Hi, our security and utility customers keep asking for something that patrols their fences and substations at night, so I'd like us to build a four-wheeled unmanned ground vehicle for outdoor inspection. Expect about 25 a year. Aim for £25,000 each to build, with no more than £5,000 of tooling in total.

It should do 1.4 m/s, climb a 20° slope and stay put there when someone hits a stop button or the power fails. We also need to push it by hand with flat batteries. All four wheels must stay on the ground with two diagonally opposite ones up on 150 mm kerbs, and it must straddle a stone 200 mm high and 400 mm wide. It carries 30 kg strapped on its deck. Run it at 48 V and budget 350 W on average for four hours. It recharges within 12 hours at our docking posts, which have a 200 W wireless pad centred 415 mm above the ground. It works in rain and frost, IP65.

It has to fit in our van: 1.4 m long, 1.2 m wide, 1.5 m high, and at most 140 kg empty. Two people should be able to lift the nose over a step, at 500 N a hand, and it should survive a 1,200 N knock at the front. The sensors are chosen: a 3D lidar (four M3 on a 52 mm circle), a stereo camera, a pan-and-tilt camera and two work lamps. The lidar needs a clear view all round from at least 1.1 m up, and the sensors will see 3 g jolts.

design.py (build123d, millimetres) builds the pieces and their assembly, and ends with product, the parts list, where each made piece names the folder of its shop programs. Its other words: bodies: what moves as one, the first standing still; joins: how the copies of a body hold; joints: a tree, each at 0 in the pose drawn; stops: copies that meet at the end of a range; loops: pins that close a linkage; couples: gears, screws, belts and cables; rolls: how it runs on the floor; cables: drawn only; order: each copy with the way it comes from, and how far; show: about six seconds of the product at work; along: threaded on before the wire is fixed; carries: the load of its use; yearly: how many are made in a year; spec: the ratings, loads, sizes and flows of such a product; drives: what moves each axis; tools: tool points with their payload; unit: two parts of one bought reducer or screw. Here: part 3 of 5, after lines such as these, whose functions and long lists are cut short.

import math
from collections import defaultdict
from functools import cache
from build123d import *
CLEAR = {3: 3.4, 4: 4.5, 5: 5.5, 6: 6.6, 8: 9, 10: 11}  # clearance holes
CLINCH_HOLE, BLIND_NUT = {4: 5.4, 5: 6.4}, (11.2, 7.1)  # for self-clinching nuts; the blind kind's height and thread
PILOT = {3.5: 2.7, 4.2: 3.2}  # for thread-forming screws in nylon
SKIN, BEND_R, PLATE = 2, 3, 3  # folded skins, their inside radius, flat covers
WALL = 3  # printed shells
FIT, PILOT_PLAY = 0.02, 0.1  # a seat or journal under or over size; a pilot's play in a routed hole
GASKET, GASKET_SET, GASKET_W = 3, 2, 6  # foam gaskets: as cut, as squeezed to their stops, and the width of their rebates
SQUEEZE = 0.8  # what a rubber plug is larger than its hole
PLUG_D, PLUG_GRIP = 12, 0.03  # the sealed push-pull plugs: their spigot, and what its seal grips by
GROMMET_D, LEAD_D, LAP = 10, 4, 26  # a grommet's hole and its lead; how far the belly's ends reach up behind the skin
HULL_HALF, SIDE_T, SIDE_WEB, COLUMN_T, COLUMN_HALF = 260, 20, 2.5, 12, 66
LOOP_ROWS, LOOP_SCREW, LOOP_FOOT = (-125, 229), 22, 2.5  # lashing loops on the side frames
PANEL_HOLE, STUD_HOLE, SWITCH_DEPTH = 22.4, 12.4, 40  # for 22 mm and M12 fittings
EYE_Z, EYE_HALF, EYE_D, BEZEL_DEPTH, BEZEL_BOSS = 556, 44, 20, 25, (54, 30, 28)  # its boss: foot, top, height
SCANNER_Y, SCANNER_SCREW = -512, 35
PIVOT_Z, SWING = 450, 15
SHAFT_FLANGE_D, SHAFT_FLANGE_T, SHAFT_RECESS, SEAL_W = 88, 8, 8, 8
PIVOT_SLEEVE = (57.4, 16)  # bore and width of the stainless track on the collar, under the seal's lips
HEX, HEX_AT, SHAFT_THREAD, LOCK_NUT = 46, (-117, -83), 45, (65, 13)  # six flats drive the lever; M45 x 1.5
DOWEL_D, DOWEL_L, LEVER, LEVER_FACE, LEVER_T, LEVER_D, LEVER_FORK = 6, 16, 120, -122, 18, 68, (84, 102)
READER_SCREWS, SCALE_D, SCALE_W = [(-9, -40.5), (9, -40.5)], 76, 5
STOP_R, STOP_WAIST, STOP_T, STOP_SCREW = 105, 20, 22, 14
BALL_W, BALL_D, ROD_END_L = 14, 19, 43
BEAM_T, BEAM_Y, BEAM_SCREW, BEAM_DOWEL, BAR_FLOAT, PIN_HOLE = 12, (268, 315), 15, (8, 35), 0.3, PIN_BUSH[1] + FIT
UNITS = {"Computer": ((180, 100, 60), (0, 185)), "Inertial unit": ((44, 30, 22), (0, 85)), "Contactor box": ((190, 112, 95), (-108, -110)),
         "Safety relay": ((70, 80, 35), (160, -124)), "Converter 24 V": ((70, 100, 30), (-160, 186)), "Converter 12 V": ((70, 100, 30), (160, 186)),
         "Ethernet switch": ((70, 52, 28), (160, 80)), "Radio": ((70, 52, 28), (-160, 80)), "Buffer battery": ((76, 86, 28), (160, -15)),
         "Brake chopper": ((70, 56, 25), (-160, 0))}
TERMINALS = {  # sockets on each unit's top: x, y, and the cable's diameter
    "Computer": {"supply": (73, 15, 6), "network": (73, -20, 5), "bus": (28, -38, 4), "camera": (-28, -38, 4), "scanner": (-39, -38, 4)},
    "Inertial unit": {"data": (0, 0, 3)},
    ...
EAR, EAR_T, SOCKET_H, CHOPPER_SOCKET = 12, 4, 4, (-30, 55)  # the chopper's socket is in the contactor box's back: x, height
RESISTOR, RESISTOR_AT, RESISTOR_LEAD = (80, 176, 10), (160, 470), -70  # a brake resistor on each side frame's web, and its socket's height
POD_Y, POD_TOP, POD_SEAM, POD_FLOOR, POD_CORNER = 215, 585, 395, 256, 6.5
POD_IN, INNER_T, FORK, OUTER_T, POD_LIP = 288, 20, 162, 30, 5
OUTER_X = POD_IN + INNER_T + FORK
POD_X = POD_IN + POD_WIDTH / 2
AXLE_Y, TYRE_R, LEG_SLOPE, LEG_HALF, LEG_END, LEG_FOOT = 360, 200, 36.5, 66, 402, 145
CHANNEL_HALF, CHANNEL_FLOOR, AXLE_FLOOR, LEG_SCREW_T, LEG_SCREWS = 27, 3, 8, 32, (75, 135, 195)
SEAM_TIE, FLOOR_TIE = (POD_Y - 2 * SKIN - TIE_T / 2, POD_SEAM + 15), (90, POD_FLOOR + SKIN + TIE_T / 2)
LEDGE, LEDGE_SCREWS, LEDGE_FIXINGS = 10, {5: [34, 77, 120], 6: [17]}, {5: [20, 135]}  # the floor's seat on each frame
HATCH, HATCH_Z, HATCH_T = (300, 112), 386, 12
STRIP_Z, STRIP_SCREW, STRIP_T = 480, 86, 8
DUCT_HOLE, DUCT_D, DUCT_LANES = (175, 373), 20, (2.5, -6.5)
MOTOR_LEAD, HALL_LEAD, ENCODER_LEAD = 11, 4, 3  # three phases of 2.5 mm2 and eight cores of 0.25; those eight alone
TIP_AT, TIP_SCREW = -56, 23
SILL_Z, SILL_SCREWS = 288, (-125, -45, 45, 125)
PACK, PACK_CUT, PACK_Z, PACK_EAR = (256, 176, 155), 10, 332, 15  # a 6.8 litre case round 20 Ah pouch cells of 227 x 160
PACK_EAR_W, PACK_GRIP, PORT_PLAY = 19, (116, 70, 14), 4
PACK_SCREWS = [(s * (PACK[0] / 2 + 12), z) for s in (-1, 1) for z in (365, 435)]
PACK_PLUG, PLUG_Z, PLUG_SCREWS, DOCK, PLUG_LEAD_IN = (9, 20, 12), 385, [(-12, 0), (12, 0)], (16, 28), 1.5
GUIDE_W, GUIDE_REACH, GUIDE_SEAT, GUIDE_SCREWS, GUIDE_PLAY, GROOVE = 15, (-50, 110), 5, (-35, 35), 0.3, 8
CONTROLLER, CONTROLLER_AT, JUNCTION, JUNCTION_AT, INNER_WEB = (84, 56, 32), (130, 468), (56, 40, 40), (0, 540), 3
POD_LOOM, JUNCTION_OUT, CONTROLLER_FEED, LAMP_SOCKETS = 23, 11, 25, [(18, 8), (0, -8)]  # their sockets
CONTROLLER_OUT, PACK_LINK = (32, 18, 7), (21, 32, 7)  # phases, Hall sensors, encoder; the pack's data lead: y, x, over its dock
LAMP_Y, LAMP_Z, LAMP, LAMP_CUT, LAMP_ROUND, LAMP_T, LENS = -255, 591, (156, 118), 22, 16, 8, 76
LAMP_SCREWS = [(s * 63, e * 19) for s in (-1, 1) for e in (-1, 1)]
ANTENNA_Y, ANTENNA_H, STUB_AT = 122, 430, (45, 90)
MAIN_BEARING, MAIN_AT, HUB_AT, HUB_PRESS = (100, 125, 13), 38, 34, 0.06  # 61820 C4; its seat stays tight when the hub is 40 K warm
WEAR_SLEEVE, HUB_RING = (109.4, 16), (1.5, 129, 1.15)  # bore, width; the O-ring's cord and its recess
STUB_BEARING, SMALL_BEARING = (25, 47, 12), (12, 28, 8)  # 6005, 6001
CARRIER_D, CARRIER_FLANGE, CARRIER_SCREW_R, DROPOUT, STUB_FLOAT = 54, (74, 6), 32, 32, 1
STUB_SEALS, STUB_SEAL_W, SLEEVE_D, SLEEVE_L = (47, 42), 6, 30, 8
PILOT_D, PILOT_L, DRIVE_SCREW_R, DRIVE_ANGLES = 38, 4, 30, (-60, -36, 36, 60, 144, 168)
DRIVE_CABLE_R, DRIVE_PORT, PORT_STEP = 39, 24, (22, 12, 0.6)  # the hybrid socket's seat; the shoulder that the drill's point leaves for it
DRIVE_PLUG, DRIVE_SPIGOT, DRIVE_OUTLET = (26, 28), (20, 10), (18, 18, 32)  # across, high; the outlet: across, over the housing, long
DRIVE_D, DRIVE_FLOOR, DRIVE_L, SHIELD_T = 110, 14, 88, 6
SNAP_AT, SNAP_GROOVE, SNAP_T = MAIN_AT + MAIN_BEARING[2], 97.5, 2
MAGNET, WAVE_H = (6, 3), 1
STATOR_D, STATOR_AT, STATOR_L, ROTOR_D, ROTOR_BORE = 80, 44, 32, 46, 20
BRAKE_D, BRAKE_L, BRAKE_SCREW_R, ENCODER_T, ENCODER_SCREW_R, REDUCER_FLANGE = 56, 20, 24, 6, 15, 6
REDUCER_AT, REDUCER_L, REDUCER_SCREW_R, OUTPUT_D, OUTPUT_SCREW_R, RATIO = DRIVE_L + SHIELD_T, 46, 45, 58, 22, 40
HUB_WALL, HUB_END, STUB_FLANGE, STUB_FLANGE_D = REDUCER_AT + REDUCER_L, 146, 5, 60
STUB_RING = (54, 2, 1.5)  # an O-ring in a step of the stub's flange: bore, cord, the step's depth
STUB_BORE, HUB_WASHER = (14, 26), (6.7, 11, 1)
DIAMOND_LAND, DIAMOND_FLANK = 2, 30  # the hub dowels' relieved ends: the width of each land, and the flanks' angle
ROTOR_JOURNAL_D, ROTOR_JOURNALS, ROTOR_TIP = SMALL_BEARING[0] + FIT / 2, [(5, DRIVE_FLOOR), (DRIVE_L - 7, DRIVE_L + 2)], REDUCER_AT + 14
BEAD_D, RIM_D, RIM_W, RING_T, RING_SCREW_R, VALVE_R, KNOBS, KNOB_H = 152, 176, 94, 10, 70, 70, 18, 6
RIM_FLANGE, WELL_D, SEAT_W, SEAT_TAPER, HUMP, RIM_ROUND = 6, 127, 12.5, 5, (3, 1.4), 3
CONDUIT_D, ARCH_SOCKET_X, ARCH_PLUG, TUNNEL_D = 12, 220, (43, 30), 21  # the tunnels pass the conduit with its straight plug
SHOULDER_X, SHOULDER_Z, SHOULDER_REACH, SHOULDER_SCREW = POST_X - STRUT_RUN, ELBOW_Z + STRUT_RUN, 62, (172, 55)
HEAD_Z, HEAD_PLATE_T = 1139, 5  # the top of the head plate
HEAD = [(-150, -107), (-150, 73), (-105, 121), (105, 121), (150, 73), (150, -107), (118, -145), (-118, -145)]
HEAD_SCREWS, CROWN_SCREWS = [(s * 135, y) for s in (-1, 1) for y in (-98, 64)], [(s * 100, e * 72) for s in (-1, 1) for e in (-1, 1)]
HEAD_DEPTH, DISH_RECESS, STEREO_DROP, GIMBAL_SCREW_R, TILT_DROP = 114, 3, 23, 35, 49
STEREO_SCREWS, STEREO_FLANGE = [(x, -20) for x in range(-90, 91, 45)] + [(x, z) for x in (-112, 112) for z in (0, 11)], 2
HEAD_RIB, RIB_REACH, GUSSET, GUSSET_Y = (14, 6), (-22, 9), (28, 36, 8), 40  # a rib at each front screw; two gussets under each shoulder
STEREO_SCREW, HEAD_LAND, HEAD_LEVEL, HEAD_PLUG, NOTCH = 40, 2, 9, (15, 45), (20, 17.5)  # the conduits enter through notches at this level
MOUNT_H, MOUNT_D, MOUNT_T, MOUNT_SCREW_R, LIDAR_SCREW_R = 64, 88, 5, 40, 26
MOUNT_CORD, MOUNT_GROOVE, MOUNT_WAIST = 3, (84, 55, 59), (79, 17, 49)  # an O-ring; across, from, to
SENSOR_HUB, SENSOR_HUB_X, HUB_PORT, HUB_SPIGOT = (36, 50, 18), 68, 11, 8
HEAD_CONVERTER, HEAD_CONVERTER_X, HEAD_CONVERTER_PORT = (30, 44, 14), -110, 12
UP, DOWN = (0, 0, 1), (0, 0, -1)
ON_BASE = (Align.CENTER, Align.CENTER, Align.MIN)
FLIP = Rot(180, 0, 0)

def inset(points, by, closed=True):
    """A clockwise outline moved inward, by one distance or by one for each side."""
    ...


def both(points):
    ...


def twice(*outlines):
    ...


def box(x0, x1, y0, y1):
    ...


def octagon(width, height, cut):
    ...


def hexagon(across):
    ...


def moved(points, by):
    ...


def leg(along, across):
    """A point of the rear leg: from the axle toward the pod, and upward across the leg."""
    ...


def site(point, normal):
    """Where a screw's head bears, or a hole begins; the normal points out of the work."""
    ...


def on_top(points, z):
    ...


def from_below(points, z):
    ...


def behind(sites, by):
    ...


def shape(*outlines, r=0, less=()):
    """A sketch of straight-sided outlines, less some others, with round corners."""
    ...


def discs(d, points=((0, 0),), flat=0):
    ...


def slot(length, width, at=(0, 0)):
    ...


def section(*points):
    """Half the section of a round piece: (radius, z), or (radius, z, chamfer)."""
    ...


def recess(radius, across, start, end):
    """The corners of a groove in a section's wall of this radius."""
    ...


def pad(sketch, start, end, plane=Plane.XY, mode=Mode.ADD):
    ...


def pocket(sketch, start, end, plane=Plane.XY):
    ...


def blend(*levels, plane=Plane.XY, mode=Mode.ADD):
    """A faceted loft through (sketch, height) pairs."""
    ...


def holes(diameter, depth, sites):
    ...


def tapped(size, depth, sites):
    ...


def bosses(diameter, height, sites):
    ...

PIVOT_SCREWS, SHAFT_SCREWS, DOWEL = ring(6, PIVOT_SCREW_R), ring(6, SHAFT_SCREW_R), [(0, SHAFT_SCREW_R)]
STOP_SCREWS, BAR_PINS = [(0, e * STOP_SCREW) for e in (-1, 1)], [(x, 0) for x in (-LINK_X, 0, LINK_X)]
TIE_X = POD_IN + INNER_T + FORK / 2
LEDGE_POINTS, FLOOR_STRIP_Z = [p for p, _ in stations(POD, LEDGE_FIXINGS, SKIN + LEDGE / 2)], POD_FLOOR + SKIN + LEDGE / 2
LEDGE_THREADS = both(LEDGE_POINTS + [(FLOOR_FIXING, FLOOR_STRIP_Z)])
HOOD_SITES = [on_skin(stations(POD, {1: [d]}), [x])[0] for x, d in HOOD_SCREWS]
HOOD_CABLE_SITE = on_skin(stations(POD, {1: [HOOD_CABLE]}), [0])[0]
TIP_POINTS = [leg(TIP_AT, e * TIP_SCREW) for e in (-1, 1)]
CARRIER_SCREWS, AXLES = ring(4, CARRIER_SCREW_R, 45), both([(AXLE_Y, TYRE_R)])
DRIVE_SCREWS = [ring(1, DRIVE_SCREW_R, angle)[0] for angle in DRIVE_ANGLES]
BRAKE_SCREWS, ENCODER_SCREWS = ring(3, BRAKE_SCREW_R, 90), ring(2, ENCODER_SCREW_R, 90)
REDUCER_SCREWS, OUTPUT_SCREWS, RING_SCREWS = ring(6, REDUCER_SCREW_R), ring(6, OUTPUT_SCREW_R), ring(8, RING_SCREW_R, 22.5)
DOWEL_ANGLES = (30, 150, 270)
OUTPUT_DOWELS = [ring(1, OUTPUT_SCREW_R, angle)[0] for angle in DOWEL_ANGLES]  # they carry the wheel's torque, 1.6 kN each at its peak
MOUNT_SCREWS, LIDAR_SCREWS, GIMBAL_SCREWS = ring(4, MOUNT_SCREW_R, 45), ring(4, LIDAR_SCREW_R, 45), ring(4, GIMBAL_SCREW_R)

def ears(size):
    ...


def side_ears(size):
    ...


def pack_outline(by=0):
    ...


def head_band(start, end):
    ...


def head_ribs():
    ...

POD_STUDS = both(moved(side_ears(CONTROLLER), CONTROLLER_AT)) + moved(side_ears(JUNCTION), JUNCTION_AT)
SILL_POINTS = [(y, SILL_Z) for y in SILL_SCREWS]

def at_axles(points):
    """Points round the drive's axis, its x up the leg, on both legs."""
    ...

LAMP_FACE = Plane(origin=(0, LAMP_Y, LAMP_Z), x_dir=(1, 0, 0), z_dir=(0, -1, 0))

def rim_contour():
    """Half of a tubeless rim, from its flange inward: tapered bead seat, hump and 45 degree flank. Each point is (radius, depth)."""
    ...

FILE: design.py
def make_head_plate():
    windows = [box(-105, 105, -132, -97), box(-85, 85, 92, 109), box(-88, 88, -80, -52), box(-88, 88, 52, 80)]
    lugs = both(moved(ears(SENSOR_HUB), (SENSOR_HUB_X, 0))) + moved(ears(HEAD_CONVERTER), (HEAD_CONVERTER_X, 0))
    notch = TUNNEL_D / 2 + 1.5
    with BuildPart() as part:
        pad(shape(HEAD, r=4), -HEAD_PLATE_T, 0)
        pad(shape(box(-190, 190, -70, 70), r=8), -HEAD_PLATE_T, 0)
        pad(head_ribs(), -HEAD_PLATE_T, 0)
        pocket(shape(*windows, r=8), -HEAD_PLATE_T, 0)
        pocket(shape(*twice(box(HEAD[4][0], SHOULDER_X, -notch, notch)), r=4), -HEAD_PLATE_T, 0)  # under the shoulders' tunnels
        holes(60, HEAD_PLATE_T, on_top([(0, 0)], 0))
        holes(CLEAR[4], HEAD_PLATE_T, on_top(HEAD_SCREWS + MOUNT_SCREWS, 0))
        tapped(4, HEAD_PLATE_T, on_top(CROWN_SCREWS + lugs, 0))
        tapped(5, HEAD_PLATE_T, on_top(both([(SHOULDER_SCREW[0], e * SHOULDER_SCREW[1]) for e in (-1, 1)]), 0))
    return part.part

def make_head_gasket():
    with BuildPart() as part:
        pad(head_band(HEAD_LAND + 0.5, HEAD_LAND + GASKET_W - 0.5), 0, GASKET)
    return part.part


STEREO_FACE = Plane(origin=(0, HEAD[-1][1], -STEREO_DROP), x_dir=(1, 0, 0), z_dir=(0, -1, 0)).location


def make_lower_shell():
    top, waist, floor, bottom = -HEAD_PLATE_T, -48, -78, -HEAD_DEPTH
    taper, side, (reach, drop, thick) = [24, 16, 12, 16, 24, 26, 30, 26], HEAD[4][0], GUSSET
    gusset = [(side - 1, top), (side + reach, top), (side + reach, top - 4), (side - 1, top - drop)]
    with BuildPart() as part:
        blend((shape(HEAD), top), (shape(HEAD), waist), (shape(inset(HEAD, taper)), floor))
        revolve(section((0, floor), (102, floor), (96, bottom + 6), (90, bottom), (78, bottom), (75, bottom + DISH_RECESS),
                        (0, bottom + DISH_RECESS)), Axis.Z)
        blend((shape(inset(HEAD, WALL)), top), (shape(inset(HEAD, WALL)), waist + 1),
              (shape(inset(HEAD, [t + WALL - 1 for t in taper])), floor + WALL), mode=Mode.SUBTRACT)
        revolve(section((0, floor + WALL), (99, floor + WALL), (93, bottom + 8), (90, bottom + DISH_RECESS + WALL), (0, bottom + DISH_RECESS + WALL)),
                Axis.Z, mode=Mode.SUBTRACT)
        pad(shape(*[o for _, y in HEAD_SCREWS[:2] for o in (box(129, 148, y - 7, y + 7), box(-148, -129, y - 7, y + 7))]), top - 14, top)
        pad(head_ribs(), RIB_REACH[0], top)
        for e in (-1, 1):
            pad(shape(*twice(gusset)), e * GUSSET_Y - thick / 2, e * GUSSET_Y + thick / 2, Plane.XZ)
        pad(head_band(0, 2 * HEAD_LAND + GASKET_W), top - 4, top)  # flange and rebate for the gasket
        pocket(head_band(HEAD_LAND, HEAD_LAND + GASKET_W), top - GASKET_SET, top)
        holes(PILOT[4.2], 14, on_top(HEAD_SCREWS, top))
        blind = from_below(GIMBAL_SCREWS, bottom + DISH_RECESS) + [STEREO_FACE * p for p in on_top(STEREO_SCREWS, 0)]
        bosses(8, 17, behind(blind, 0))
        holes(PILOT[3.5], 15, blind)
        holes(CLEAR[4], WALL, [STEREO_FACE * p for p in on_top(both([(STEREO_SCREW, 0)]), 0)])
        holes(18, WALL, from_below([(0, 0)], bottom + DISH_RECESS) + [STEREO_FACE * Pos(-SENSOR_HUB_X - HUB_PORT, 0)])  # for plugs
    return part.part


def make_upper_shell():
    skirt, crown, collar = 9, 37, MOUNT_D / 2 + 0.4
    (wide, high), side, way = NOTCH, HEAD[4][0], CONDUIT_D + 1
    taper = [14, 22, 26, 22, 14, 30, 46, 30]
    with BuildPart() as part:
        blend((shape(HEAD), 0), (shape(HEAD), skirt), (shape(inset(HEAD, taper)), crown))
        revolve(section((0, crown), (58, crown), (48, MOUNT_H - 2), (0, MOUNT_H - 2)), Axis.Z)
        blend((shape(inset(HEAD, WALL)), 0), (shape(inset(HEAD, WALL)), skirt - 2), (shape(inset(HEAD, [t + 2 for t in taper])), crown - WALL),
              mode=Mode.SUBTRACT)
        revolve(section((0, crown - WALL), (55, crown - WALL), (collar, MOUNT_GROOVE[1] - 1), (collar, MOUNT_H), (0, MOUNT_H)), Axis.Z,
                mode=Mode.SUBTRACT)
        bosses(14, crown, on_top(CROWN_SCREWS, 0))
        holes(CLEAR[4], crown, on_top(CROWN_SCREWS, crown))
        holes(9.6, crown - 4, on_top(CROWN_SCREWS, crown))
        pad(head_ribs(), 0, RIB_REACH[1])
        pad(head_band(0, 2 * HEAD_LAND + GASKET_W), 0, 4)  # flange and rebate for the gasket
        pad(shape(*twice(box(side - 2 * HEAD_LAND - GASKET_W, side, -wide / 2 - WALL, wide / 2 + WALL))), 0, high + WALL)
        pocket(head_band(HEAD_LAND, HEAD_LAND + GASKET_W), 0, GASKET_SET)
        pocket(shape(*twice(box(side - HEAD_LAND - GASKET_W, side - HEAD_LAND, -wide / 2, wide / 2))), 0, high)  # for the conduits' grommets
        pocket(shape(box(-way / 2, way / 2, 0, HEAD_LEVEL)), -side, side, Plane.YZ)
        pocket(discs(way, [(0, HEAD_LEVEL)]), -side, side, Plane.YZ)
    return part.part


def make_lidar_mount():
    r = MOUNT_D / 2
    with BuildPart() as part:
        revolve(section((r - 8, 0, 0.5), (r, 0, 0.5), *recess(r, *MOUNT_WAIST), *recess(r, *MOUNT_GROOVE), (r, MOUNT_H, 0.5), (10, MOUNT_H),
                        (10, MOUNT_H - MOUNT_T), (r - 8, MOUNT_H - MOUNT_T)), Axis.Z)
        tapped(4, 12, from_below(MOUNT_SCREWS, 0))
        holes(CLEAR[3], MOUNT_T, on_top(LIDAR_SCREWS, MOUNT_H))
    return part.part


# ---------------------------------------------------------------- bought pieces

BUTTON_HEADS = {4: (7.6, 2.2, 2.5), 5: (9.5, 2.75, 3), 6: (10.5, 3.3, 4)}  # ISO 7380: across, high, key
CAP_HEADS = {3: (5.5, 2.5), 4: (7, 3), 5: (8.5, 4), 6: (10, 5), 8: (13, 6), 10: (16, 8)}  # ISO 4762: across, key
PAN_HEADS = {3.5: (6.6, 2.9), 4.2: (8, 3.5)}
INNER_RINGS = {12: 17.1, 25: 32, 50: 60, 100: 107.5}


@cache
def make_button_screw(size, length):
    across, high, key = BUTTON_HEADS[size]
    with BuildPart() as part:
        revolve(section((0, -length), (size / 2, -length, 0.5), (size / 2, 0), (across / 2, 0), (across / 2, high * 0.3), (across * 0.38, high * 0.7),
                        (across * 0.22, high), (0, high)), Axis.Z)
        pocket(hexagon(key), high * 0.4, high)
    return part.part


@cache
def make_cap_screw(size, length):
    across, key = CAP_HEADS[size]
    with BuildPart() as part:
        revolve(section((0, -length), (size / 2, -length, 0.5), (size / 2, 0), (across / 2, 0), (across / 2, size, size / 10), (0, size)), Axis.Z)
        pocket(hexagon(key), size * 0.45, size)
    return part.part


@cache
def make_tapping_screw(size, length):
    across, high = PAN_HEADS[size]
    with BuildPart() as part:
        revolve(section((0, -length), (size / 10, -length), (size / 2, size * 0.8 - length), (size / 2, 0), (across / 2, 0),
                        (across / 2, high * 0.55), (across / 3, high), (0, high)), Axis.Z)
        pocket(shape(box(-1.6, 1.6, -0.4, 0.4), box(-0.4, 0.4, -1.6, 1.6)), high / 2, high)
    return part.part


@cache
def make_nut(size, across, high, collar=0):
    with BuildPart() as part:
        pad(hexagon(across), 0, high)
        if collar:
            revolve(section((0, high), (across * 0.47, high), (across * 0.4, high + collar), (0, high + collar)), Axis.Z)
        holes(size, high + collar, on_top([(0, 0)], high + collar))
    return part.part


@cache
def make_ring(bore, outside, width, start=0):
    """Washers, seals, bearing rings, standoffs and magnet rings."""
    with BuildPart() as part:
        pad(discs(outside), start, start + width)
        holes(bore, width, on_top([(0, 0)], start + width))
    return part.part


def make_o_ring(bore, cord):
    with BuildPart() as part:
        Torus((bore + cord) / 2, cord / 2)
    return part.part


def make_inner_ring(bearing):
    bore, _, width = bearing
    with BuildPart() as part:
        revolve(section((bore / 2, 0, 0.3), (INNER_RINGS[bore] / 2, 0), (INNER_RINGS[bore] / 2, width), (bore / 2, width, 0.3)), Axis.Z)
    return part.part


def make_outer_ring(bearing):
    """With the balls and shields, which stand back from the faces."""
    bore, outside, width = bearing
    inner, land = INNER_RINGS[bore] / 2 + 0.1, (outside - INNER_RINGS[bore] + bore) / 2
    with BuildPart() as part:
        revolve(section((inner, 0.5), (land, 0.5), (land, 0), (outside / 2, 0, 0.3), (outside / 2, width, 0.3), (land, width), (land, width - 0.5),
                        (inner, width - 0.5)), Axis.Z)
    return part.part


@cache
def make_clinch_nut(size, across, high=2, thread=None):
    """With a thread shorter than its height it is the blind kind, which lets no water through."""
    shank = CLINCH_HOLE[size] / 2  # drawn without the serrated ring and undercut that the sheet flows into
    barrel = [(across / 2, 2.6), (size / 2 + 0.6, 2.6), (size / 2 + 0.6, high), (0, high), (0, thread),
              (size / 2, thread)] if thread else [(across / 2, high), (size / 2, high)]
    with BuildPart() as part:
        revolve(section((size / 2, -0.9), (shank, -0.9), (shank, 0), (across / 2, 0), *barrel), Axis.Z)
    return part.part


def make_pin(d, length):
    """Dowels, clinch studs and disc magnets."""
    with BuildPart() as part:
        revolve(section((0, 0), (d / 2, 0), (d / 2, length, d / 20), (0, length)), Axis.Z)
    return part.part


def make_diamond_pin():
    """A round shank, and an end that bears only on two lands, toward +y and -y."""
    shank, r = HUB_END - HUB_WALL, (DOWEL_D - FIT) / 2
    wide = DIAMOND_LAND / 2 + math.sqrt(r ** 2 - DIAMOND_LAND ** 2 / 4) * math.tan(math.radians(DIAMOND_FLANK))
    long = wide / math.tan(math.radians(DIAMOND_FLANK))
    with BuildPart() as part:
        revolve(section((0, 0), (DOWEL_D / 2, 0), (DOWEL_D / 2, shank - 0.3), (r, shank), (r, DOWEL_L, 0.5), (0, DOWEL_L)), Axis.Z)
        pocket(discs(2 * DOWEL_D) - shape([(-wide, 0), (0, long), (wide, 0), (0, -long)]), shank, DOWEL_L)
    return part.part


def make_pull_dowel():
    d, length = BEAM_DOWEL
    with BuildPart() as part:
        revolve(section((0, 0), (d / 2, 0, 1), (d / 2, length, 0.4), (0, length)), Axis.Z)
        tapped(5, 10, on_top([(0, 0)], length))
    return part.part


def make_gland(size, across, high, cable):
    with BuildPart() as part:
        revolve(section((0, -8), (size / 2, -8), (size / 2, 5.5), (across * 0.55, 5.5), (across * 0.55, high - 5), (size / 2, high), (0, high)),
                Axis.Z)
        pad(hexagon(across), 0, 3.5)
        holes(cable, high + 8, on_top([(0, 0)], high))
    return part.part


def make_grommet(sheet):
    r, bore = GROMMET_D / 2, LEAD_D / 2 - 0.2
    with BuildPart() as part:
        revolve(section((bore, 2), (r + 2, 2, 0.8), (r + 2, 0), (r, 0), (r, -sheet), (r + 1.2, -sheet), (r + 1.2, -sheet - 0.8), (r - 1, -sheet - 4),
                        (bore, -sheet - 4)), Axis.Z)
    return part.part


def make_duct_seal():
    with BuildPart() as part:
        pad(discs(DUCT_D + SQUEEZE), -2, CHANNEL_FLOOR)
        for d, lane in zip((MOTOR_LEAD, ENCODER_LEAD), DUCT_LANES):
            holes(d, CHANNEL_FLOOR + 2, on_top([(lane, 0)], CHANNEL_FLOOR))
    return part.part


def make_notch_grommet():
    wide, high = NOTCH
    with BuildPart() as part:
        pad(shape(box(-wide / 2 - 0.5, wide / 2 + 0.5, GASKET_SET, high + 0.5)), -GASKET_W / 2, GASKET_W / 2, Plane.YZ)
        pocket(discs(CONDUIT_D, [(0, HEAD_LEVEL)]), -GASKET_W / 2, GASKET_W / 2, Plane.YZ)
    return part.part


def make_drive_socket():
    (narrow, long, _), r, (spigot, deep) = PORT_STEP, DRIVE_PORT / 2 - 0.05, DRIVE_SPIGOT
    with BuildPart() as part:
        revolve(section((spigot / 2, 0, 0.5), (r, 0), (r, long), (narrow / 2 - 0.2, long), (narrow / 2 - 0.2, DRIVE_FLOOR), (0, DRIVE_FLOOR),
                        (0, deep + 1), (spigot / 2, deep + 1)), Axis.Z)
    return part.part


def make_drive_plug():
    """The lead leaves along x."""
    (across, high), (outlet, level, long), spigot, deep = DRIVE_PLUG, DRIVE_OUTLET, (DRIVE_SPIGOT[0] + PLUG_GRIP) / 2, DRIVE_SPIGOT[1]
    with BuildPart() as part:
        revolve(section((0, -deep), (spigot, -deep, 0.5), (spigot, 0), (across / 2, 0), (across / 2, high, 0.5), (0, high)), Axis.Z)
        pad(discs(outlet, [(0, level)]), 0, long, Plane.YZ)
    return part.part


def make_arch_socket():
    return panel_unit(16, 14, (10, 0), (10, 3), ((PLUG_D + PLUG_GRIP) / 2, 3), ((PLUG_D + PLUG_GRIP) / 2, 11, 0.5))


def make_arch_plug():
    """The barrel stands on z, and the conduit leaves along x."""
    across, (high, long) = 17, ARCH_PLUG
    with BuildPart() as part:
        pad(discs(across), 3, high)
        pad(shape(box(-across / 2, across / 2, -across / 2, across / 2), r=across / 4), high - across / 2, high + across / 2)
        pad(discs(across - 2, [(0, high)]), 0, long, Plane.YZ)
        holes(PLUG_D, 9, from_below([(0, 0)], 3))
    return part.part


def make_head_plug():
    across, long = HEAD_PLUG
    with BuildPart() as part:
        revolve(section((PLUG_D / 2, 0), (across / 2, 0, 0.5), (across / 2, long, 1), (0, long), (0, HUB_SPIGOT + 1), (PLUG_D / 2, HUB_SPIGOT + 1)),
                Axis.Z)
    return part.part


def make_lashing_loop():
    with BuildPart() as part:
        pad(shape(both([(13, 13), (17, 0)])), -4, 4, Plane.YZ)
        pocket(shape(both([(10.5, 9), (13, 0)])), -4, 4, Plane.YZ)
        pad(shape(*[box(-6, 6, e * 13, e * (LOOP_SCREW + 6)) for e in (-1, 1)], r=2), 0, LOOP_FOOT)
        holes(CLEAR[5], LOOP_FOOT, on_top([(0, e * LOOP_SCREW) for e in (-1, 1)], LOOP_FOOT))
    return part.part


def make_circlip():
    with BuildPart() as part:
        pad(discs(SNAP_GROOVE + 6.8), 0, SNAP_T)
        holes(SNAP_GROOVE, SNAP_T, on_top([(0, 0)], SNAP_T))
        pocket(shape(box(0, SNAP_GROOVE, -3, 3)), 0, SNAP_T)
    return part.part


def make_bush(bore, seat, shank, flange, thick, over=0):
    r = (seat + over) / 2
    with BuildPart() as part:
        revolve(section((bore / 2, thick), (flange / 2, thick), (flange / 2, 0), (r, 0), (r, -shank, 0.3), (bore / 2, -shank)), Axis.Z)
    return part.part


def make_lock_nut():
    bore, r, width = SHAFT_THREAD / 2, LOCK_NUT[0] / 2, LOCK_NUT[1]
    with BuildPart() as part:
        revolve(section((bore, 0), (r - 3, 0), (r, 3), (r, width), (bore, width)), Axis.Z)
        with PolarLocations(r, 4):
            Box(5, 6, 30, mode=Mode.SUBTRACT)
    return part.part


def make_read_head():
    with BuildPart() as part:
        pad(shape([(-13, -35.5), (13, -35.5), (13, -43.5), (5, -45.3), (-5, -45.3), (-13, -43.5)]), -4, 0)
        pad(shape(box(-5, 5, -45, -SCALE_D / 2 - 0.5)), -10, -4)
        holes(CLEAR[3], 4, on_top(READER_SCREWS, 0))
    return part.part


def make_rod_end():
    """The eye's axis is z, and the shank lies along +x."""
    with BuildPart() as part:
        pad(discs(28), -5, 5)
        pad(shape(box(0, 22, -7, 7)), -5, 5)
        pad(discs(17), 22, ROD_END_L, Plane.YZ)
        Sphere(BALL_D / 2 + 0.04, mode=Mode.SUBTRACT)
        tapped(10, 20, [site((ROD_END_L, 0, 0), (1, 0, 0))])
    return part.part


def make_rod_end_ball():
    with BuildPart() as part:
        Sphere(BALL_D / 2)
        Box(BALL_D, BALL_D, BALL_W, mode=Mode.INTERSECT)
        holes(10.05, BALL_W, on_top([(0, 0)], BALL_W / 2))
    return part.part


def make_link_rod():
    with BuildPart() as part:
        pad(discs(10), -150, 0)
    return part.part


def make_tyre():
    (heel, _), (toe, _), side, grip = *rim_contour()[:2], RIM_W / 2, 0.5  # the rubber under each bead wire is squeezed by the seat
    outside = [(RIM_D / 2 + 1, side), (108, 65), (138, 73), (170, 61), (188, 32), (TYRE_R - KNOB_H, 0)]
    inside = [(RIM_D / 2 + 5, side - 7), (112, 60), (138, 67), (165, 56), (181, 29), (TYRE_R - KNOB_H - 8, 0)]
    mirrored = lambda half: half + [(r, -z) for r, z in half[-2::-1]]
    lugs = [(0.46, 0, 105, [(-22, 0), (-11, 13), (11, 13), (22, 0), (11, -13), (-11, -13)]),  # along the section, phase, turn, outline
            (0.365, 0.5, 100, [(-21, 0), (-6, 12), (6, 12), (21, 0), (6, -12), (-6, -12)]), (0.285, 0, 50, box(-19, 19, -5, 5))]
    with BuildPart() as part:
        with BuildSketch(Plane.XZ):
            with BuildLine():
                tread = Spline(*mirrored(outside))
                Spline(*mirrored(inside))
                for e in (-1, 1):
                    Polyline((outside[0][0], e * side), (heel + 1, e * side), (heel - grip, e * (side - 1.5)), (toe - grip, e * (side - SEAT_W)),
                             (inside[0][0], e * inside[0][1]))
            make_face()
            with Locations(*[tread @ u for ring_at in (0.075, 0.13, 0.21) for u in (ring_at, 1 - ring_at)]):
                Circle(1.6)
        revolve(axis=Axis.Z)
        for along, phase, turn, outline in lugs:
            with BuildPart(mode=Mode.PRIVATE) as knob:
                high = KNOB_H + (2 if along > 0.4 else -1)  # the crown's knobs are trimmed to the tyre's radius
                blend((shape(outline), -5), (shape(inset(outline, 2)), high))
                if phase:  # the middle rows are dimpled
                    holes(8, 3, on_top([(0, 0)], high))
            for u, shift in ((along, phase), (1 - along, phase + 0.5)):
                p, t = tread @ u, tread % u
                seat = Plane(origin=(p.X, 0, p.Y), x_dir=(0, 1, 0), z_dir=(-t.Y, 0, t.X)).location * Rot(0, 0, turn if u < 0.5 else -turn)
                add([Rot(0, 0, (k + shift) * 360 / KNOBS) * seat * knob.part for k in range(KNOBS)])
        Cylinder(TYRE_R, 2 * FORK, mode=Mode.INTERSECT)
    return part.part


def make_valve():
    with BuildPart() as part:
        revolve(section((1.5, -9), (4, -9), (4, 0), (5.5, 0), (5.5, 4), (4, 4), (4, 18), (0, 18), (0, 8), (1.5, 8)), Axis.Z)
    return part.part


def make_stator():
    bore = ROTOR_D / 2 + 0.6
    with BuildPart() as part:
        revolve(section((bore, 0), (bore + 2, 0), (bore + 2, -6, 1), (37, -6, 2), (37, 0), (STATOR_D / 2 - 0.02, 0),
                        (STATOR_D / 2 - 0.02, STATOR_L - 2), (37, STATOR_L - 2), (37, STATOR_L + 4, 2), (bore + 2, STATOR_L + 4, 1),
                        (bore + 2, STATOR_L - 2), (bore, STATOR_L - 2)), Axis.Z)
    return part.part


def make_brake():
    with BuildPart() as part:
        revolve(section((12, 0), (BRAKE_D / 2, 0), (BRAKE_D / 2, BRAKE_L), (12, BRAKE_L), (12, BRAKE_L - 3), (20.5, BRAKE_L - 3),
                        (20.5, BRAKE_L - 7.4), (12, BRAKE_L - 7.4)), Axis.Z)
        holes(CLEAR[3], BRAKE_L, on_top(BRAKE_SCREWS, BRAKE_L))
    return part.part


def make_brake_disc():
    with BuildPart() as part:
        pad(discs(40), BRAKE_L - 7.2, BRAKE_L - 3.2)
        pad(discs(22), BRAKE_L - 12, BRAKE_L)
        pocket(discs(15.05, flat=1), 0, BRAKE_L)
    return part.part


def make_encoder():
    with BuildPart() as part:
        pad(discs(PILOT_D - 1), -ENCODER_T, 0)
        pad(shape(box(4, 14, -6, 6)), -11, -ENCODER_T)
        holes(CLEAR[3], ENCODER_T, on_top(ENCODER_SCREWS, 0))
    return part.part


def make_reducer_case():
    with BuildPart() as part:
        revolve(section((8.3, -1.9), (24.98, -1.9), (24.98, 0), (49.5, 0), (49.5, REDUCER_FLANGE), (40, REDUCER_FLANGE), (40, REDUCER_L - 4, 1),
                        (OUTPUT_D / 2 + 0.2, REDUCER_L - 4), (OUTPUT_D / 2 + 0.2, 18), (8.3, 18)), Axis.Z)
        holes(CLEAR[4], REDUCER_FLANGE, on_top(REDUCER_SCREWS, REDUCER_FLANGE))
    return part.part


def make_reducer_sun():
    with BuildPart() as part:
        pad(discs(16), 0, 30)
        pocket(discs(10, flat=1), 0, 16)
    return part.part


def make_reducer_output():
    with BuildPart() as part:
        pad(discs(OUTPUT_D), 18.3, REDUCER_L)
        holes(16.6, 12, from_below([(0, 0)], 18.3))
        tapped(6, 14, on_top(OUTPUT_SCREWS, REDUCER_L))
        holes(DOWEL_D + FIT, 12, on_top(OUTPUT_DOWELS, REDUCER_L))
    return part.part


def make_pack():
    """Its ears bear on z = 0. Two flared grooves take the guides, which steer the tapered plug at its back into the dock."""
    (w, h, deep), (wide, high, long), plug, (grip_w, grip_h, sunk) = PACK, PACK_PLUG, PLUG_Z - PACK_Z, PACK_GRIP
    back, near, far = PLATE - deep, FLOOR_TIE[0] - GUIDE_W / 2 - GUIDE_PLAY, FLOOR_TIE[0] + GUIDE_W / 2 + 1
    tongue = lambda less: shape(box(less - wide / 2, wide / 2 - less, plug + less - high / 2, plug + high / 2 - less), r=2)
    grip = lambda less: shape(box(less - grip_w / 2, grip_w / 2 - less, (h - grip_h) / 2 + less, h / 2 + grip_h / 2 - less), r=18 - less)
    with BuildPart() as part:
        pad(shape(moved(pack_outline(), (0, -PACK_Z)), r=6), back, PLATE)
        pad(shape(box(-w / 2 - PACK_EAR_W, w / 2 + PACK_EAR_W, 355 - PACK_Z, 445 - PACK_Z), r=4), 0, PLATE)
        pocket(shape(*twice([(near, PLATE), (far, PLATE), (far, back + 16), (far + 4, back), (near - 4, back), (near, back + 16)])), -GROOVE, 0,
               Plane.XZ)
        blend((tongue(0), back), (tongue(0), back - long + 4), (tongue(PLUG_LEAD_IN), back - long))
        pocket(grip(0) + shape(box(-15, 15, h / 2, h)), PLATE - sunk, PLATE)  # the side lamp's lead lies in the channel above the grip
        pad(grip(3) - grip(13), PLATE - sunk, PLATE - 4)  # a folding handle, laid flat
        pad(discs(22, both([(85, HATCH_Z - PACK_Z)])), PLATE, PLATE + 10)  # switch and fuse
        holes(CLEAR[5], PLATE, on_top(moved(PACK_SCREWS, (0, -PACK_Z)), PLATE))
    return part.part


def make_pack_dock():
    (wide, high, long), (w, h), mouth = PACK_PLUG, DOCK, FORK + PACK_EAR + PLATE - PACK[2] - 1
    well = lambda by: shape(box(-wide / 2 - by, wide / 2 + by, -high / 2 - by, high / 2 + by), r=2)
    with BuildPart() as part:
        pad(shape(box(-17, 17, -h / 2, h / 2), r=3), 0, EAR_T)
        pad(shape(box(-w / 2, w / 2, -h / 2, h / 2), r=3), EAR_T, mouth)
        blend((well(0.5), mouth - long), (well(0.5), mouth - 3), (well(0.5 + PLUG_LEAD_IN), mouth), mode=Mode.SUBTRACT)  # its contacts float by 1 mm
        holes(CLEAR[4], EAR_T, on_top(PLUG_SCREWS, EAR_T))
    return part.part


def case(size, lugs, fins=0):
    """A boxed unit on a base plate with two ears."""
    w, h, high = size
    reach = [max(half, abs(lugs[0][k]) + EAR / 2) for k, half in enumerate((w / 2, h / 2))]
    pad(shape(box(-reach[0], reach[0], -reach[1], reach[1]), r=3), 0, EAR_T)
    pad(shape(box(-w / 2, w / 2, -h / 2, h / 2), r=3), EAR_T, high)
    if fins:
        pocket(shape(*[box(x - 2.5, x + 2.5, -h, h) for x in (w * ((k + 1) / (fins + 1) - 0.5) for k in range(fins))]), high - 7, high)
    holes(CLEAR[4], EAR_T, on_top(lugs, EAR_T))


def keyed_socket(cable_d, sites):
    for place in sites:
        pad(discs(cable_d + 5, flat=1), -8, SOCKET_H, Plane(place))


def make_tray_unit(name, fins=0):
    size = UNITS[name][0]
    with BuildPart() as part:
        case(size, ears(size), fins)
        for x, y, d in TERMINALS[name].values():
            keyed_socket(d, [Pos(x, y, size[2])])
    return part.part


def make_contactor_box():
    """It holds two contactors of 40 x 58 with their lugs, a row of five bolted fuses and the negative bus."""
    size = UNITS["Contactor box"][0]
    with BuildPart() as part:
        case(size, ears(size))
        for x, y, d in TERMINALS["Contactor box"].values():
            keyed_socket(2 * d, [Pos(x, y, size[2])])
        keyed_socket(14, [site((CHOPPER_SOCKET[0], size[1] / 2, CHOPPER_SOCKET[1]), (0, 1, 0))])
    return part.part


def make_brake_resistor():
    with BuildPart() as part:
        case(RESISTOR, ears(RESISTOR))
        keyed_socket(6, [Pos(0, RESISTOR_LEAD, RESISTOR[2])])
    return part.part


def make_motor_controller():
    half = CONTROLLER[1] / 2
    with BuildPart() as part:
        case(CONTROLLER, side_ears(CONTROLLER), 7)
        keyed_socket(8, [site((s * CONTROLLER_FEED, half, POD_LOOM), (0, 1, 0)) for s in (-1, 1)])
        for d, x in zip((MOTOR_LEAD, HALL_LEAD, ENCODER_LEAD), CONTROLLER_OUT):  # round, so that their plugs pass the duct
            keyed_socket(d, [site((s * x, -half, POD_LOOM), (0, -1, 0)) for s in (-1, 1)])
    return part.part


def make_pod_junction():
    w, h, high = JUNCTION
    with BuildPart() as part:
        case(JUNCTION, side_ears(JUNCTION))
        keyed_socket(8, [site((s * w / 2, JUNCTION_OUT, POD_LOOM), (s, 0, 0)) for s in (-1, 1)])
        keyed_socket(5, on_top(both([LAMP_SOCKETS[0]]) + LAMP_SOCKETS[1:], high))
        keyed_socket(3, [site((s * PACK_LINK[0], -h / 2, PACK_LINK[1] - INNER_WEB), (0, -1, 0)) for s in (-1, 1)])
        pad(shape(box(-13, 13, -h / 2 - SOCKET_H, 0)), 24, high)
    return part.part


def make_sensor_hub():
    """The conduit's plug goes on its +x side."""
    w, h, _ = SENSOR_HUB
    with BuildPart() as part:
        case(SENSOR_HUB, ears(SENSOR_HUB))
        keyed_socket(4, [site((s * HUB_PORT, e * h / 2, HUB_PORT), (0, e, 0)) for s in (-1, 1) for e in (-1, 1)])
        pad(discs(PLUG_D + PLUG_GRIP, [(0, HEAD_LEVEL)]), w / 2, w / 2 + HUB_SPIGOT, Plane.YZ)
    return part.part


def make_head_converter():
    with BuildPart() as part:
        case(HEAD_CONVERTER, ears(HEAD_CONVERTER))
        keyed_socket(4, on_top([(0, e * HEAD_CONVERTER_PORT) for e in (-1, 1)], HEAD_CONVERTER[2]))
    return part.part


def panel_unit(thread, length, *outline):
    """A fitting that goes through a panel from outside and is held by a nut."""
    with BuildPart() as part:
        revolve(section((0, -length), (thread / 2, -length, 0.5), (thread / 2, 0), *outline, (0, outline[-1][1])), Axis.Z)
    return part.part


def make_stop_button():
    return panel_unit(22, SWITCH_DEPTH, (15, 0), (15, 8), (9, 8), (9, 16), (20, 16), (20, 22), (16, 27), (8, 30))


def make_reset_button():
    return panel_unit(22, SWITCH_DEPTH, (14.5, 0), (14.5, 9, 1), (11, 9), (11, 11, 1))


def make_release_switch():
    with BuildPart() as part:
        add(panel_unit(22, SWITCH_DEPTH, (14.5, 0), (14.5, 10, 1), (9, 10), (9, 16, 1)))
        pocket(shape(box(-1, 1, -4.5, 4.5)), 4, 16)
    return part.part


def make_isolator():
    with BuildPart() as part:
        pad(shape(box(-30, 30, -30, 30), r=8), 0, SWITCH_DEPTH)
        pad(discs(22), -16, 0)
        pad(slot(19, 7), -36, -16)
    return part.part


def make_charge_socket():
    return panel_unit(22, 30, (17, 0), (17, 4), (14, 4), (14, 22, 2))


def make_puck():
    return panel_unit(12, 14, (35, 0), (35, 12), (28, 18), (14, 18), (12, 24))


def make_vent():
    return panel_unit(12, 10, (8.5, 0), (8.5, 6, 1.5))


def make_coil_socket():
    return panel_unit(8, 12, (6.5, 0), (6.5, 8), (4.5, 8), (4.5, 16))


def make_rod_antenna():
    return panel_unit(16, 16, (17, 0), (17, 28), (13, 50), (11, 54), (11, ANTENNA_H, 2))


def make_stub_antenna():
    with BuildPart() as part:
        add(panel_unit(12, 12, (8, 0), (8, 5), (5, 5), (5, 22, 1)))
        with Locations(site((0, 0, 14), (0, 1, 0.7))):
            Cone(4, 2.5, 80, align=ON_BASE)
    return part.part


def make_work_lamp():
    with BuildPart() as part:
        pad(shape(octagon(*LAMP, LAMP_CUT), r=LAMP_ROUND), 0, LAMP_T)
        chamfer(part.faces().sort_by(Axis.Z)[-1].edges(), 3)
        pocket(shape(octagon(LAMP[0] - 18, LAMP[1] - 26, 12), r=8), LAMP_T - 3, LAMP_T)
        pad(shape(octagon(LENS + 4, LENS + 4, 4)), -46, 0)
        pocket(shape(octagon(LENS, LENS, 3)), -12, LAMP_T)
        bosses(5.5, 2, on_top([(s * 46, z) for s in (-1, 1) for z in (-33, -11, 11, 33)], LAMP_T - 3))
        holes(CLEAR[4], LAMP_T, on_top(LAMP_SCREWS, LAMP_T))
    return part.part


def make_lamp_reflector():
    with BuildPart() as part:
        pad(shape(octagon(LENS, LENS, 3)), -12, LAMP_T - 3)
        with Locations((0, 0, LAMP_T - 3)), GridLocations(LENS / 2 - 1, LENS / 2 - 1, 2, 2):
            Cone(4, LENS / 4 - 1, 13, align=(Align.CENTER, Align.CENTER, Align.MAX), mode=Mode.SUBTRACT)
    return part.part


def make_side_lamp():
    with BuildPart() as part:
        pad(slot(2 * STRIP_SCREW + 12, 22), 0, 1)
        pad(slot(2 * STRIP_SCREW - 12, 22), 1, 5)
        with Locations((0, 0, 5)), GridLocations(12, 0, 12, 1):
            Cone(4.5, 3, 1.5, align=ON_BASE)
        holes(CLEAR[4], 1, on_top(both([(STRIP_SCREW, 0)]), 1))
    return part.part


def make_nose_camera():
    with BuildPart() as part:
        pad(shape(box(-62, 62, -15, 15), r=4), -4, 0)
        pad(shape(box(-15, 15, -15, 15), box(29, 62, -15, 15), box(-62, -29, -15, 15), r=4), -16, -4)
        bosses(EYE_D, PLATE + BEZEL_DEPTH - 1, on_top(both([(EYE_HALF, 0)]), 0))
        holes(9, 3, on_top(both([(EYE_HALF, 0)]), PLATE + BEZEL_DEPTH - 1))
        holes(3.9, 4, on_top(both([(EYE_HALF / 2, 0)]), 0))
    return part.part


def make_scanner():
    with BuildPart() as part:
        revolve(section((0, 0), (30, 0), (30, 22), (27, 24), (27, 28), (29, 28), (27, 52), (24, 55), (0, 55)), Axis.Z)
        pad(slot(2 * SCANNER_SCREW + 10, 14), 0, 3)
        bosses(5, 2, [Rot(0, 0, 45 + 90 * k) * site((29.5, 0, 15), (1, 0, 0)) for k in range(4)])  # the heads of its case screws
        holes(3.9, 3, on_top(both([(SCANNER_SCREW, 0)]), 3))
    return part.part


def make_stereo_bar():
    with BuildPart() as part:
        pad(slot(200, 31), 0, 27)
        chamfer(part.faces().sort_by(Axis.Z)[-1].edges(), 1.5)
        pad(shape(box(-96, 96, STEREO_SCREWS[0][1] - 5, 0), r=3), 0, STEREO_FLANGE)
        pad(shape(*twice(box(80, STEREO_SCREWS[-1][0] + 5, -6, 16)), r=3), 0, STEREO_FLANGE)
        holes(3.9, STEREO_FLANGE, on_top(STEREO_SCREWS, STEREO_FLANGE))
        holes(22, 2, on_top(both([(72, 0)]), 27))
        holes(10, 5, on_top(both([(72, 0)]), 27))
        tapped(4, 9, from_below(both([(STEREO_SCREW, 0)]), 0))
    return part.part


def make_gimbal_base():
    flange = GIMBAL_SCREW_R + 7
    with BuildPart() as part:
        revolve(section((0, 0), (flange, 0), (flange, -PLATE, 1), (21, -PLATE), (21, -15, 2), (6.1, -15), (6.1, -8), (0, -8)), Axis.Z)
        holes(3.9, PLATE, on_top(GIMBAL_SCREWS, 0))
    return part.part


def make_gimbal_yoke():
    with BuildPart() as part:
        revolve(section((0, -8.2), (6, -8.2), (6, -15.2), (19, -15.2), (19, -23), (0, -23)), Axis.Z)
        pad(shape(box(-29, 29, -10, 10), r=3), -24, -18)
        for s in (-1, 1):
            pad(shape(box(-10, 10, -TILT_DROP, -20)), s * 21, s * 29, Plane.YZ)
            pad(discs(32, [(0, -TILT_DROP)]), s * 21, s * 31, Plane.YZ)
            pocket(discs(8.1, [(0, -TILT_DROP)]), s * 21, s * 27, Plane.YZ)
    return part.part


def make_gimbal_camera():
    with BuildPart() as part:
        Sphere(24)
        Box(41.6, 60, 60, mode=Mode.INTERSECT)
        pad(discs(8), -26.8, 26.8, Plane.YZ)
        holes(18, 4, [site((0, -24, 0), (0, -1, 0))])
    return part.part


def make_lidar_base():
    with BuildPart() as part:
        revolve(section((0, 0), (42.5, 0), (42.5, 23, 1.5), (6.1, 23), (6.1, 12), (0, 12)), Axis.Z)
        tapped(3, 8, from_below(LIDAR_SCREWS, 0))
    return part.part


def make_lidar_rotor():
    with BuildPart() as part:
        revolve(section((0, 12.2), (6, 12.2), (6, 23.2), (34, 23.2), (34, 52), (0, 52)), Axis.Z)
        holes(18, 8, [site((s * 12, -34, 38), (0, -1, 0)) for s in (-1, 1)])
    return part.part


def make_lidar_cap():
    with BuildPart() as part:
        revolve(section((0, 53), (43.5, 53), (43.5, 58), (30, 58), (30, 70), (0, 70)), Axis.Z)
        with Locations((0, 0, 58)), PolarLocations(35.4, 24):
            Box(16, 3.5, 16, align=ON_BASE)
    return part.part


# ---------------------------------------------------------------- places, bodies and order of assembly

PLACES, BODIES, JOINS = defaultdict(list), defaultdict(list, hull=[]), []
HERE = Location()

class Bench:
    """A sub-assembly in a frame of its own. It names each copy, and keeps the steps that put them on."""

    def __init__(self, name, body="hull", frame=HERE):
        self.name, self.body, self.frame, self.steps = name, body, frame, []

    def direction(self, way):
        return [round(a - b, 4) for a, b in zip((self.frame * Pos(*way)).position, self.frame.position)]

    def copy(self, piece, place, body=None):
        PLACES[piece].append(self.frame * place)
        BODIES[body or self.body].append(name := f"{piece}-{len(PLACES[piece])}")
        return name

    def step(self, names, way):
        """way: where the pieces come from, or a list of moves from their place outward."""
        if isinstance(way, list):
            self.steps.append({"put": names, "path": [self.direction(move) for move in way]})
        else:
            self.steps.append({"put": names, "from": self.direction(way), "travel": 300})
        return names

    def put(self, piece, *places, way=UP, body=None):
        return self.step([self.copy(piece, place, body) for place in places or [HERE]], way)

    def unit(self, parts, place, way=UP):
        """The parts of one bought unit, each with its body."""
        return self.step([self.copy(piece, place, body) for piece, body in parts.items()], way)

    def bearing(self, name, place, inner, outer, way=UP):
        return self.unit({f"{name} inner ring": inner, f"{name} outer ring": outer}, place, way)

    def screw(self, piece, sites, body=None):
        """Screws, nuts and fittings go in along their own axes."""
        rows = defaultdict(list)
        for place in sites:
            rows[tuple(round(v, 4) for v in place.z_axis.direction)].append(self.copy(piece, place, body))
        for way, names in rows.items():
            self.steps.append({"put": names, "from": self.direction(way), "travel": 50})
        return [name for names in rows.values() for name in names]

    def fitting(self, piece, place, nut, panel=SKIN):
        name, = self.screw(piece, [place])
        self.screw(nut, behind([place], panel))
        return name

    def set_in(self, piece, sites, host, how="press"):
        for name in self.screw(piece, sites):
            join(name, host, how)

    def take(self, bench, way=UP):
        self.steps.append({"group": bench.name, "steps": bench.steps})
        self.step(["@" + bench.name], way)


def names_of(*pieces):
    return [f"{piece}-{k + 1}" for piece in pieces for k in range(len(PLACES[piece]))]


def join(first, second, how):
    JOINS.append([first, second, how])


def seal(first, *others):
    for other in others:
        join(first, other, "glue")  # bedded in elastic adhesive sealant (MS polymer); the covers that are opened in service have gaskets


def turned_over(way, z, thickness):
    """A flat piece as drawn, or turned over to serve the other hand."""
    return Pos(0, 0, z) if way > 0 else Pos(0, 0, z + thickness) * Rot(0, 180, 0)


def side_frame(s, x=0, z=0):
    """Seen from outside on the left (1) or right (-1): x along the robot, y up, z outward."""
    return Location(Plane(origin=(s * x, 0, z), x_dir=(0, s, 0), z_dir=(s, 0, 0)))


SIDES = {"left": 1, "right": -1}
WHEELS = {}


def build_wheel(side, end, pod):
    s, e, name = SIDES[side], end, f"{side} {'rear' if end * SIDES[side] > 0 else 'front'}"
    up_leg = Vector(*leg(1, 0)) - Vector(*leg(0, 0))
    frame = side_frame(s) * Location(Plane(origin=(e * AXLE_Y, TYRE_R, OUTER_X), x_dir=(e * up_leg.X, up_leg.Y, 0), z_dir=DOWN))
    wheel, rotor = f"{name} wheel", f"{name} rotor"

    armature = Bench(f"{name} armature", rotor, frame)
    shaft, = armature.put("Rotor shaft")
    magnets, = armature.put("Motor rotor", Pos(0, 0, STATOR_AT), way=DOWN)
    target, = armature.put("Encoder magnet", Pos(0, 0, -MAGNET[1]), way=DOWN)

    drive = Bench(f"{name} drive", pod, frame)
    housing, = drive.put("Motor housing")
    near = drive.bearing("Small bearing", Pos(0, 0, DRIVE_FLOOR - SMALL_BEARING[2]), rotor, pod)
    drive.unit({"Brake": pod, "Brake disc": rotor}, Pos(0, 0, DRIVE_FLOOR))
    drive.screw("Brake screw", on_top(BRAKE_SCREWS, DRIVE_FLOOR + BRAKE_L))
    stator, = drive.put("Motor stator", Pos(0, 0, STATOR_AT))
    drive.take(armature)
    far = drive.bearing("Small bearing", Pos(0, 0, ROTOR_JOURNALS[1][0]), rotor, pod)  # its outer ring slides, and the spring preloads both bearings
    drive.put("Wave spring", Pos(0, 0, ROTOR_JOURNALS[1][0] + SMALL_BEARING[2]))
    drive.put("End shield", Pos(0, 0, DRIVE_L))
    _, sun, output = drive.unit({"Reducer case": pod, "Reducer sun": rotor, "Reducer output": wheel}, Pos(0, 0, REDUCER_AT))
    drive.screw("Reducer screw", on_top(REDUCER_SCREWS, REDUCER_AT + REDUCER_FLANGE))
    encoder, = drive.put("Motor encoder", Pos(0, 0, -PILOT_L), way=DOWN)
    drive.screw("Encoder screw", from_below(ENCODER_SCREWS, -PILOT_L - ENCODER_T))
    socket, = drive.put("Drive socket", Pos(DRIVE_CABLE_R, 0, 0), way=DOWN)
    track, = drive.put("Wear sleeve", Pos(0, 0, MAIN_AT - WEAR_SLEEVE[1]))

    lip = Bench(f"{name} rim ring", wheel, frame)
    rim, = lip.put("Rim ring", Pos(0, 0, HUB_AT))
    wheel_seal, = lip.put("Wheel seal", Pos(0, 0, HUB_AT - RING_T), way=DOWN)
    lip.put("Hub O-ring", Pos(0, 0, HUB_AT + HUB_RING[2] / 2))
    tyred = Bench(f"{name} hub", wheel, frame)
    hub, = tyred.put("Hub")
    tyred.screw("Tyre valve", [Pos(VALVE_R, 0, HUB_AT + RIM_W + RIM_FLANGE)])
    tyre, = tyred.put("Tyre", Pos(0, 0, HUB_AT + RIM_W / 2), way=DOWN)

    bench = Bench(f"{name} wheel unit", wheel, frame)
    bench.take(drive)
    bench.take(lip)
    _, outer = bench.bearing("Main bearing", Pos(0, 0, MAIN_AT), pod, wheel)  # it takes the wheel's side load both ways
    join(*bench.put("Circlip", Pos(0, 0, SNAP_AT), body=pod), housing, "snap")
    bench.take(tyred)
    bench.screw("Rim screw", from_below(RING_SCREWS, HUB_AT - RING_T))
    # Tight in the hub. Their lands lie along the bolt circle: all three drive, and each leaves its hole in the reducer's flange 0.06 of radial room
    for dowel in bench.put("Hub dowel", *[Rot(0, 0, angle) * Pos(OUTPUT_SCREW_R, 0, HUB_END) * FLIP for angle in DOWEL_ANGLES]):
        join(dowel, hub, "press")
    bench.put("Stub O-ring", Pos(0, 0, HUB_END + STUB_RING[2] / 2))
    bench.put("Stub axle", Pos(0, 0, HUB_END))
    bench.screw("Hub washer", on_top(OUTPUT_SCREWS, HUB_END + STUB_FLANGE))
    bench.screw("Hub screw", on_top(OUTPUT_SCREWS, HUB_END + STUB_FLANGE + HUB_WASHER[2]))
    for pair in ((near[0], shaft), (near[1], housing), (far[0], shaft), (outer, hub), (wheel_seal, rim), (tyre, hub)):
        join(*pair, "press")
    for pair in ((magnets, shaft), (target, shaft), (sun, shaft), (stator, housing), (socket, housing), (track, housing)):  # retaining compound
        join(*pair, "glue")
    seal(encoder, housing)
    WHEELS[name] = dict(pod=pod, tyre=tyre, motor=[stator, magnets], gears=[sun, output], at=[s * TIE_X, e * s * AXLE_Y, TYRE_R])
    return bench, socket


def fit_ledges(bench, frame, face, way):
    """The floor's seat, on the face of a pod's frame that looks this way."""
    z, outward = face + min(way, 0) * LEDGE, UP if way > 0 else DOWN
    ledges = bench.put("Floor ledge", *[turned_over(e, z, LEDGE) for e in (-1, 1)], way=outward)
    strips = bench.put("Floor strip", Pos(0, FLOOR_STRIP_Z, z), way=outward)
    bench.screw("Hatch screw", [site((*p, face + way * LEDGE), outward) for p in LEDGE_THREADS])
    seal(frame, *ledges, *strips)
    return ledges + strips


def fit_wheel(bench, side, end):
    """The wheel goes up into its fork from below; so it drops out once its plugs, screws, carrier and block are off."""
    pod, (wheel, socket) = bench.body, build_wheel(side, end, bench.body)
    bench.take(wheel, (0, -1, 0))
    bench.screw("Drive screw", on_top([p for p in at_axles(DRIVE_SCREWS) if p[0] * end > 0], OUTER_X + AXLE_FLOOR))
    join(*bench.put("Drive plug", bench.frame.inverse() * wheel.frame * Pos(DRIVE_CABLE_R, 0, 0) * FLIP), socket, "press")
    bench.put("Dropout block", Pos(end * AXLE_Y, TYRE_R, OUTER_X), way=(0, -1, 0))

    axle, inner = Pos(end * AXLE_Y, TYRE_R, POD_IN) * FLIP, -STUB_FLOAT - STUB_BEARING[2]
    carrier = Bench(f"{wheel.body} carrier", pod, bench.frame * axle)
    body, = carrier.put("Bearing carrier")
    carrier.bearing("Stub bearing", Pos(0, 0, inner), wheel.body, pod, DOWN)
    join(*carrier.put("Tyre-side seal", Pos(0, 0, -INNER_T), way=DOWN), body, "press")
    join(*carrier.put("Hull-side seal"), body, "press")
    carrier.put("Seal sleeve", Pos(0, 0, inner - SLEEVE_L), way=DOWN, body=wheel.body)
    carrier.put("Seal sleeve", Pos(0, 0, -STUB_FLOAT), body=wheel.body)
    bench.take(carrier, DOWN)
    bench.screw("Cover screw", [axle * p for p in on_top(CARRIER_SCREWS, CARRIER_FLANGE[1])])
    bench.screw("Axle washer", [seat := axle * Pos(0, 0, SLEEVE_L - STUB_FLOAT)], wheel.body)
    bench.screw("Axle nut", [seat * Pos(0, 0, 3)], wheel.body)


def build_pod_skin(side):
    s = SIDES[side]
    bench = Bench(f"{side} pod skin", f"{side} pod", Pos(s * POD_X, 0, 0))
    skin, = bench.put("Pod skin")
    bench.set_in("Grommet", [HOOD_CABLE_SITE], skin, "snap")
    seal(skin, *bench.put("Lamp hood", way=tuple(HOOD_CABLE_SITE.z_axis.direction)))
    bench.screw("Tapping screw", behind(HOOD_SITES, SKIN))
    bench.unit({"Work lamp": None, "Lamp reflector": None}, LAMP_FACE.location, (0, -1, 0))
    bench.screw("Tapping screw", [LAMP_FACE.location * p for p in on_top(LAMP_SCREWS, LAMP_T - 3)])
    seal(skin, bench.fitting("Rod antenna", Pos(0, ANTENNA_Y, POD_TOP), "Thin nut M16"))
    seal(skin, bench.fitting("Stub antenna", Pos(s * STUB_AT[0], STUB_AT[1], POD_TOP), "Thin nut M12"))
    seal(skin, bench.fitting("Vent", Pos(-s * STUB_AT[0], STUB_AT[1], POD_TOP), "Thin nut M12"))
    return bench, skin


def build_inner_frame(side):
    bench = Bench(f"{side} inner frame", f"{side} pod", side_frame(SIDES[side], POD_IN))
    frame, = bench.put("Inner frame")
    for stud in bench.put("Clinch stud", *on_top(POD_STUDS, 0), way=DOWN):
        join(stud, frame, "press")
    bench.set_in("Blind nut M4", on_top(SILL_POINTS, INNER_WEB), frame)
    shaft, = bench.put("Pivot shaft", Pos(0, PIVOT_Z, HULL_HALF - POD_IN), way=DOWN)
    join(*bench.put("Dowel", *on_top(moved(DOWEL, (0, PIVOT_Z)), -SHAFT_FLANGE_T), way=DOWN), shaft, "press")
    join(*bench.put("Pivot sleeve", Pos(0, PIVOT_Z, -SHAFT_FLANGE_T - PIVOT_SLEEVE[1]), way=DOWN), shaft, "glue")  # retaining compound
    bench.screw("Shaft screw", on_top(moved(SHAFT_SCREWS, (0, PIVOT_Z)), INNER_T - SHAFT_RECESS))
    seal(frame, shaft, *bench.put("Stop block", Pos(0, PIVOT_Z - STOP_R, -STOP_T), way=DOWN))
    bench.screw("Long screw M10", on_top(moved(STOP_SCREWS, (0, PIVOT_Z - STOP_R)), INNER_T))
    bench.put("Motor controller", *on_top(both([CONTROLLER_AT]), INNER_WEB))  # the frame is their heat sink
    bench.put("Pod junction", Pos(*JUNCTION_AT, INNER_WEB))
    bench.screw("Stud nut", on_top(POD_STUDS, INNER_WEB + EAR_T))
    bench.put("Pack dock", Pos(0, PLUG_Z, INNER_T))
    bench.screw("Bright screw", on_top(moved(PLUG_SCREWS, (0, PLUG_Z)), INNER_T + EAR_T))
    bench.put("Tip block", *[Pos(e * leg(TIP_AT, 0)[0], leg(TIP_AT, 0)[1], 0) * Rot(0, 0, e * (90 - LEG_SLOPE)) * FLIP for e in (-1, 1)], way=DOWN)
    bench.put("Sill cover", Pos(0, SILL_Z, -SKIN), way=DOWN)
    bench.screw("Bright screw", from_below(both(TIP_POINTS), -PLATE))
    bench.screw("Panel screw", from_below(SILL_POINTS, -SKIN))
    return bench, frame, fit_ledges(bench, frame, INNER_T, 1)
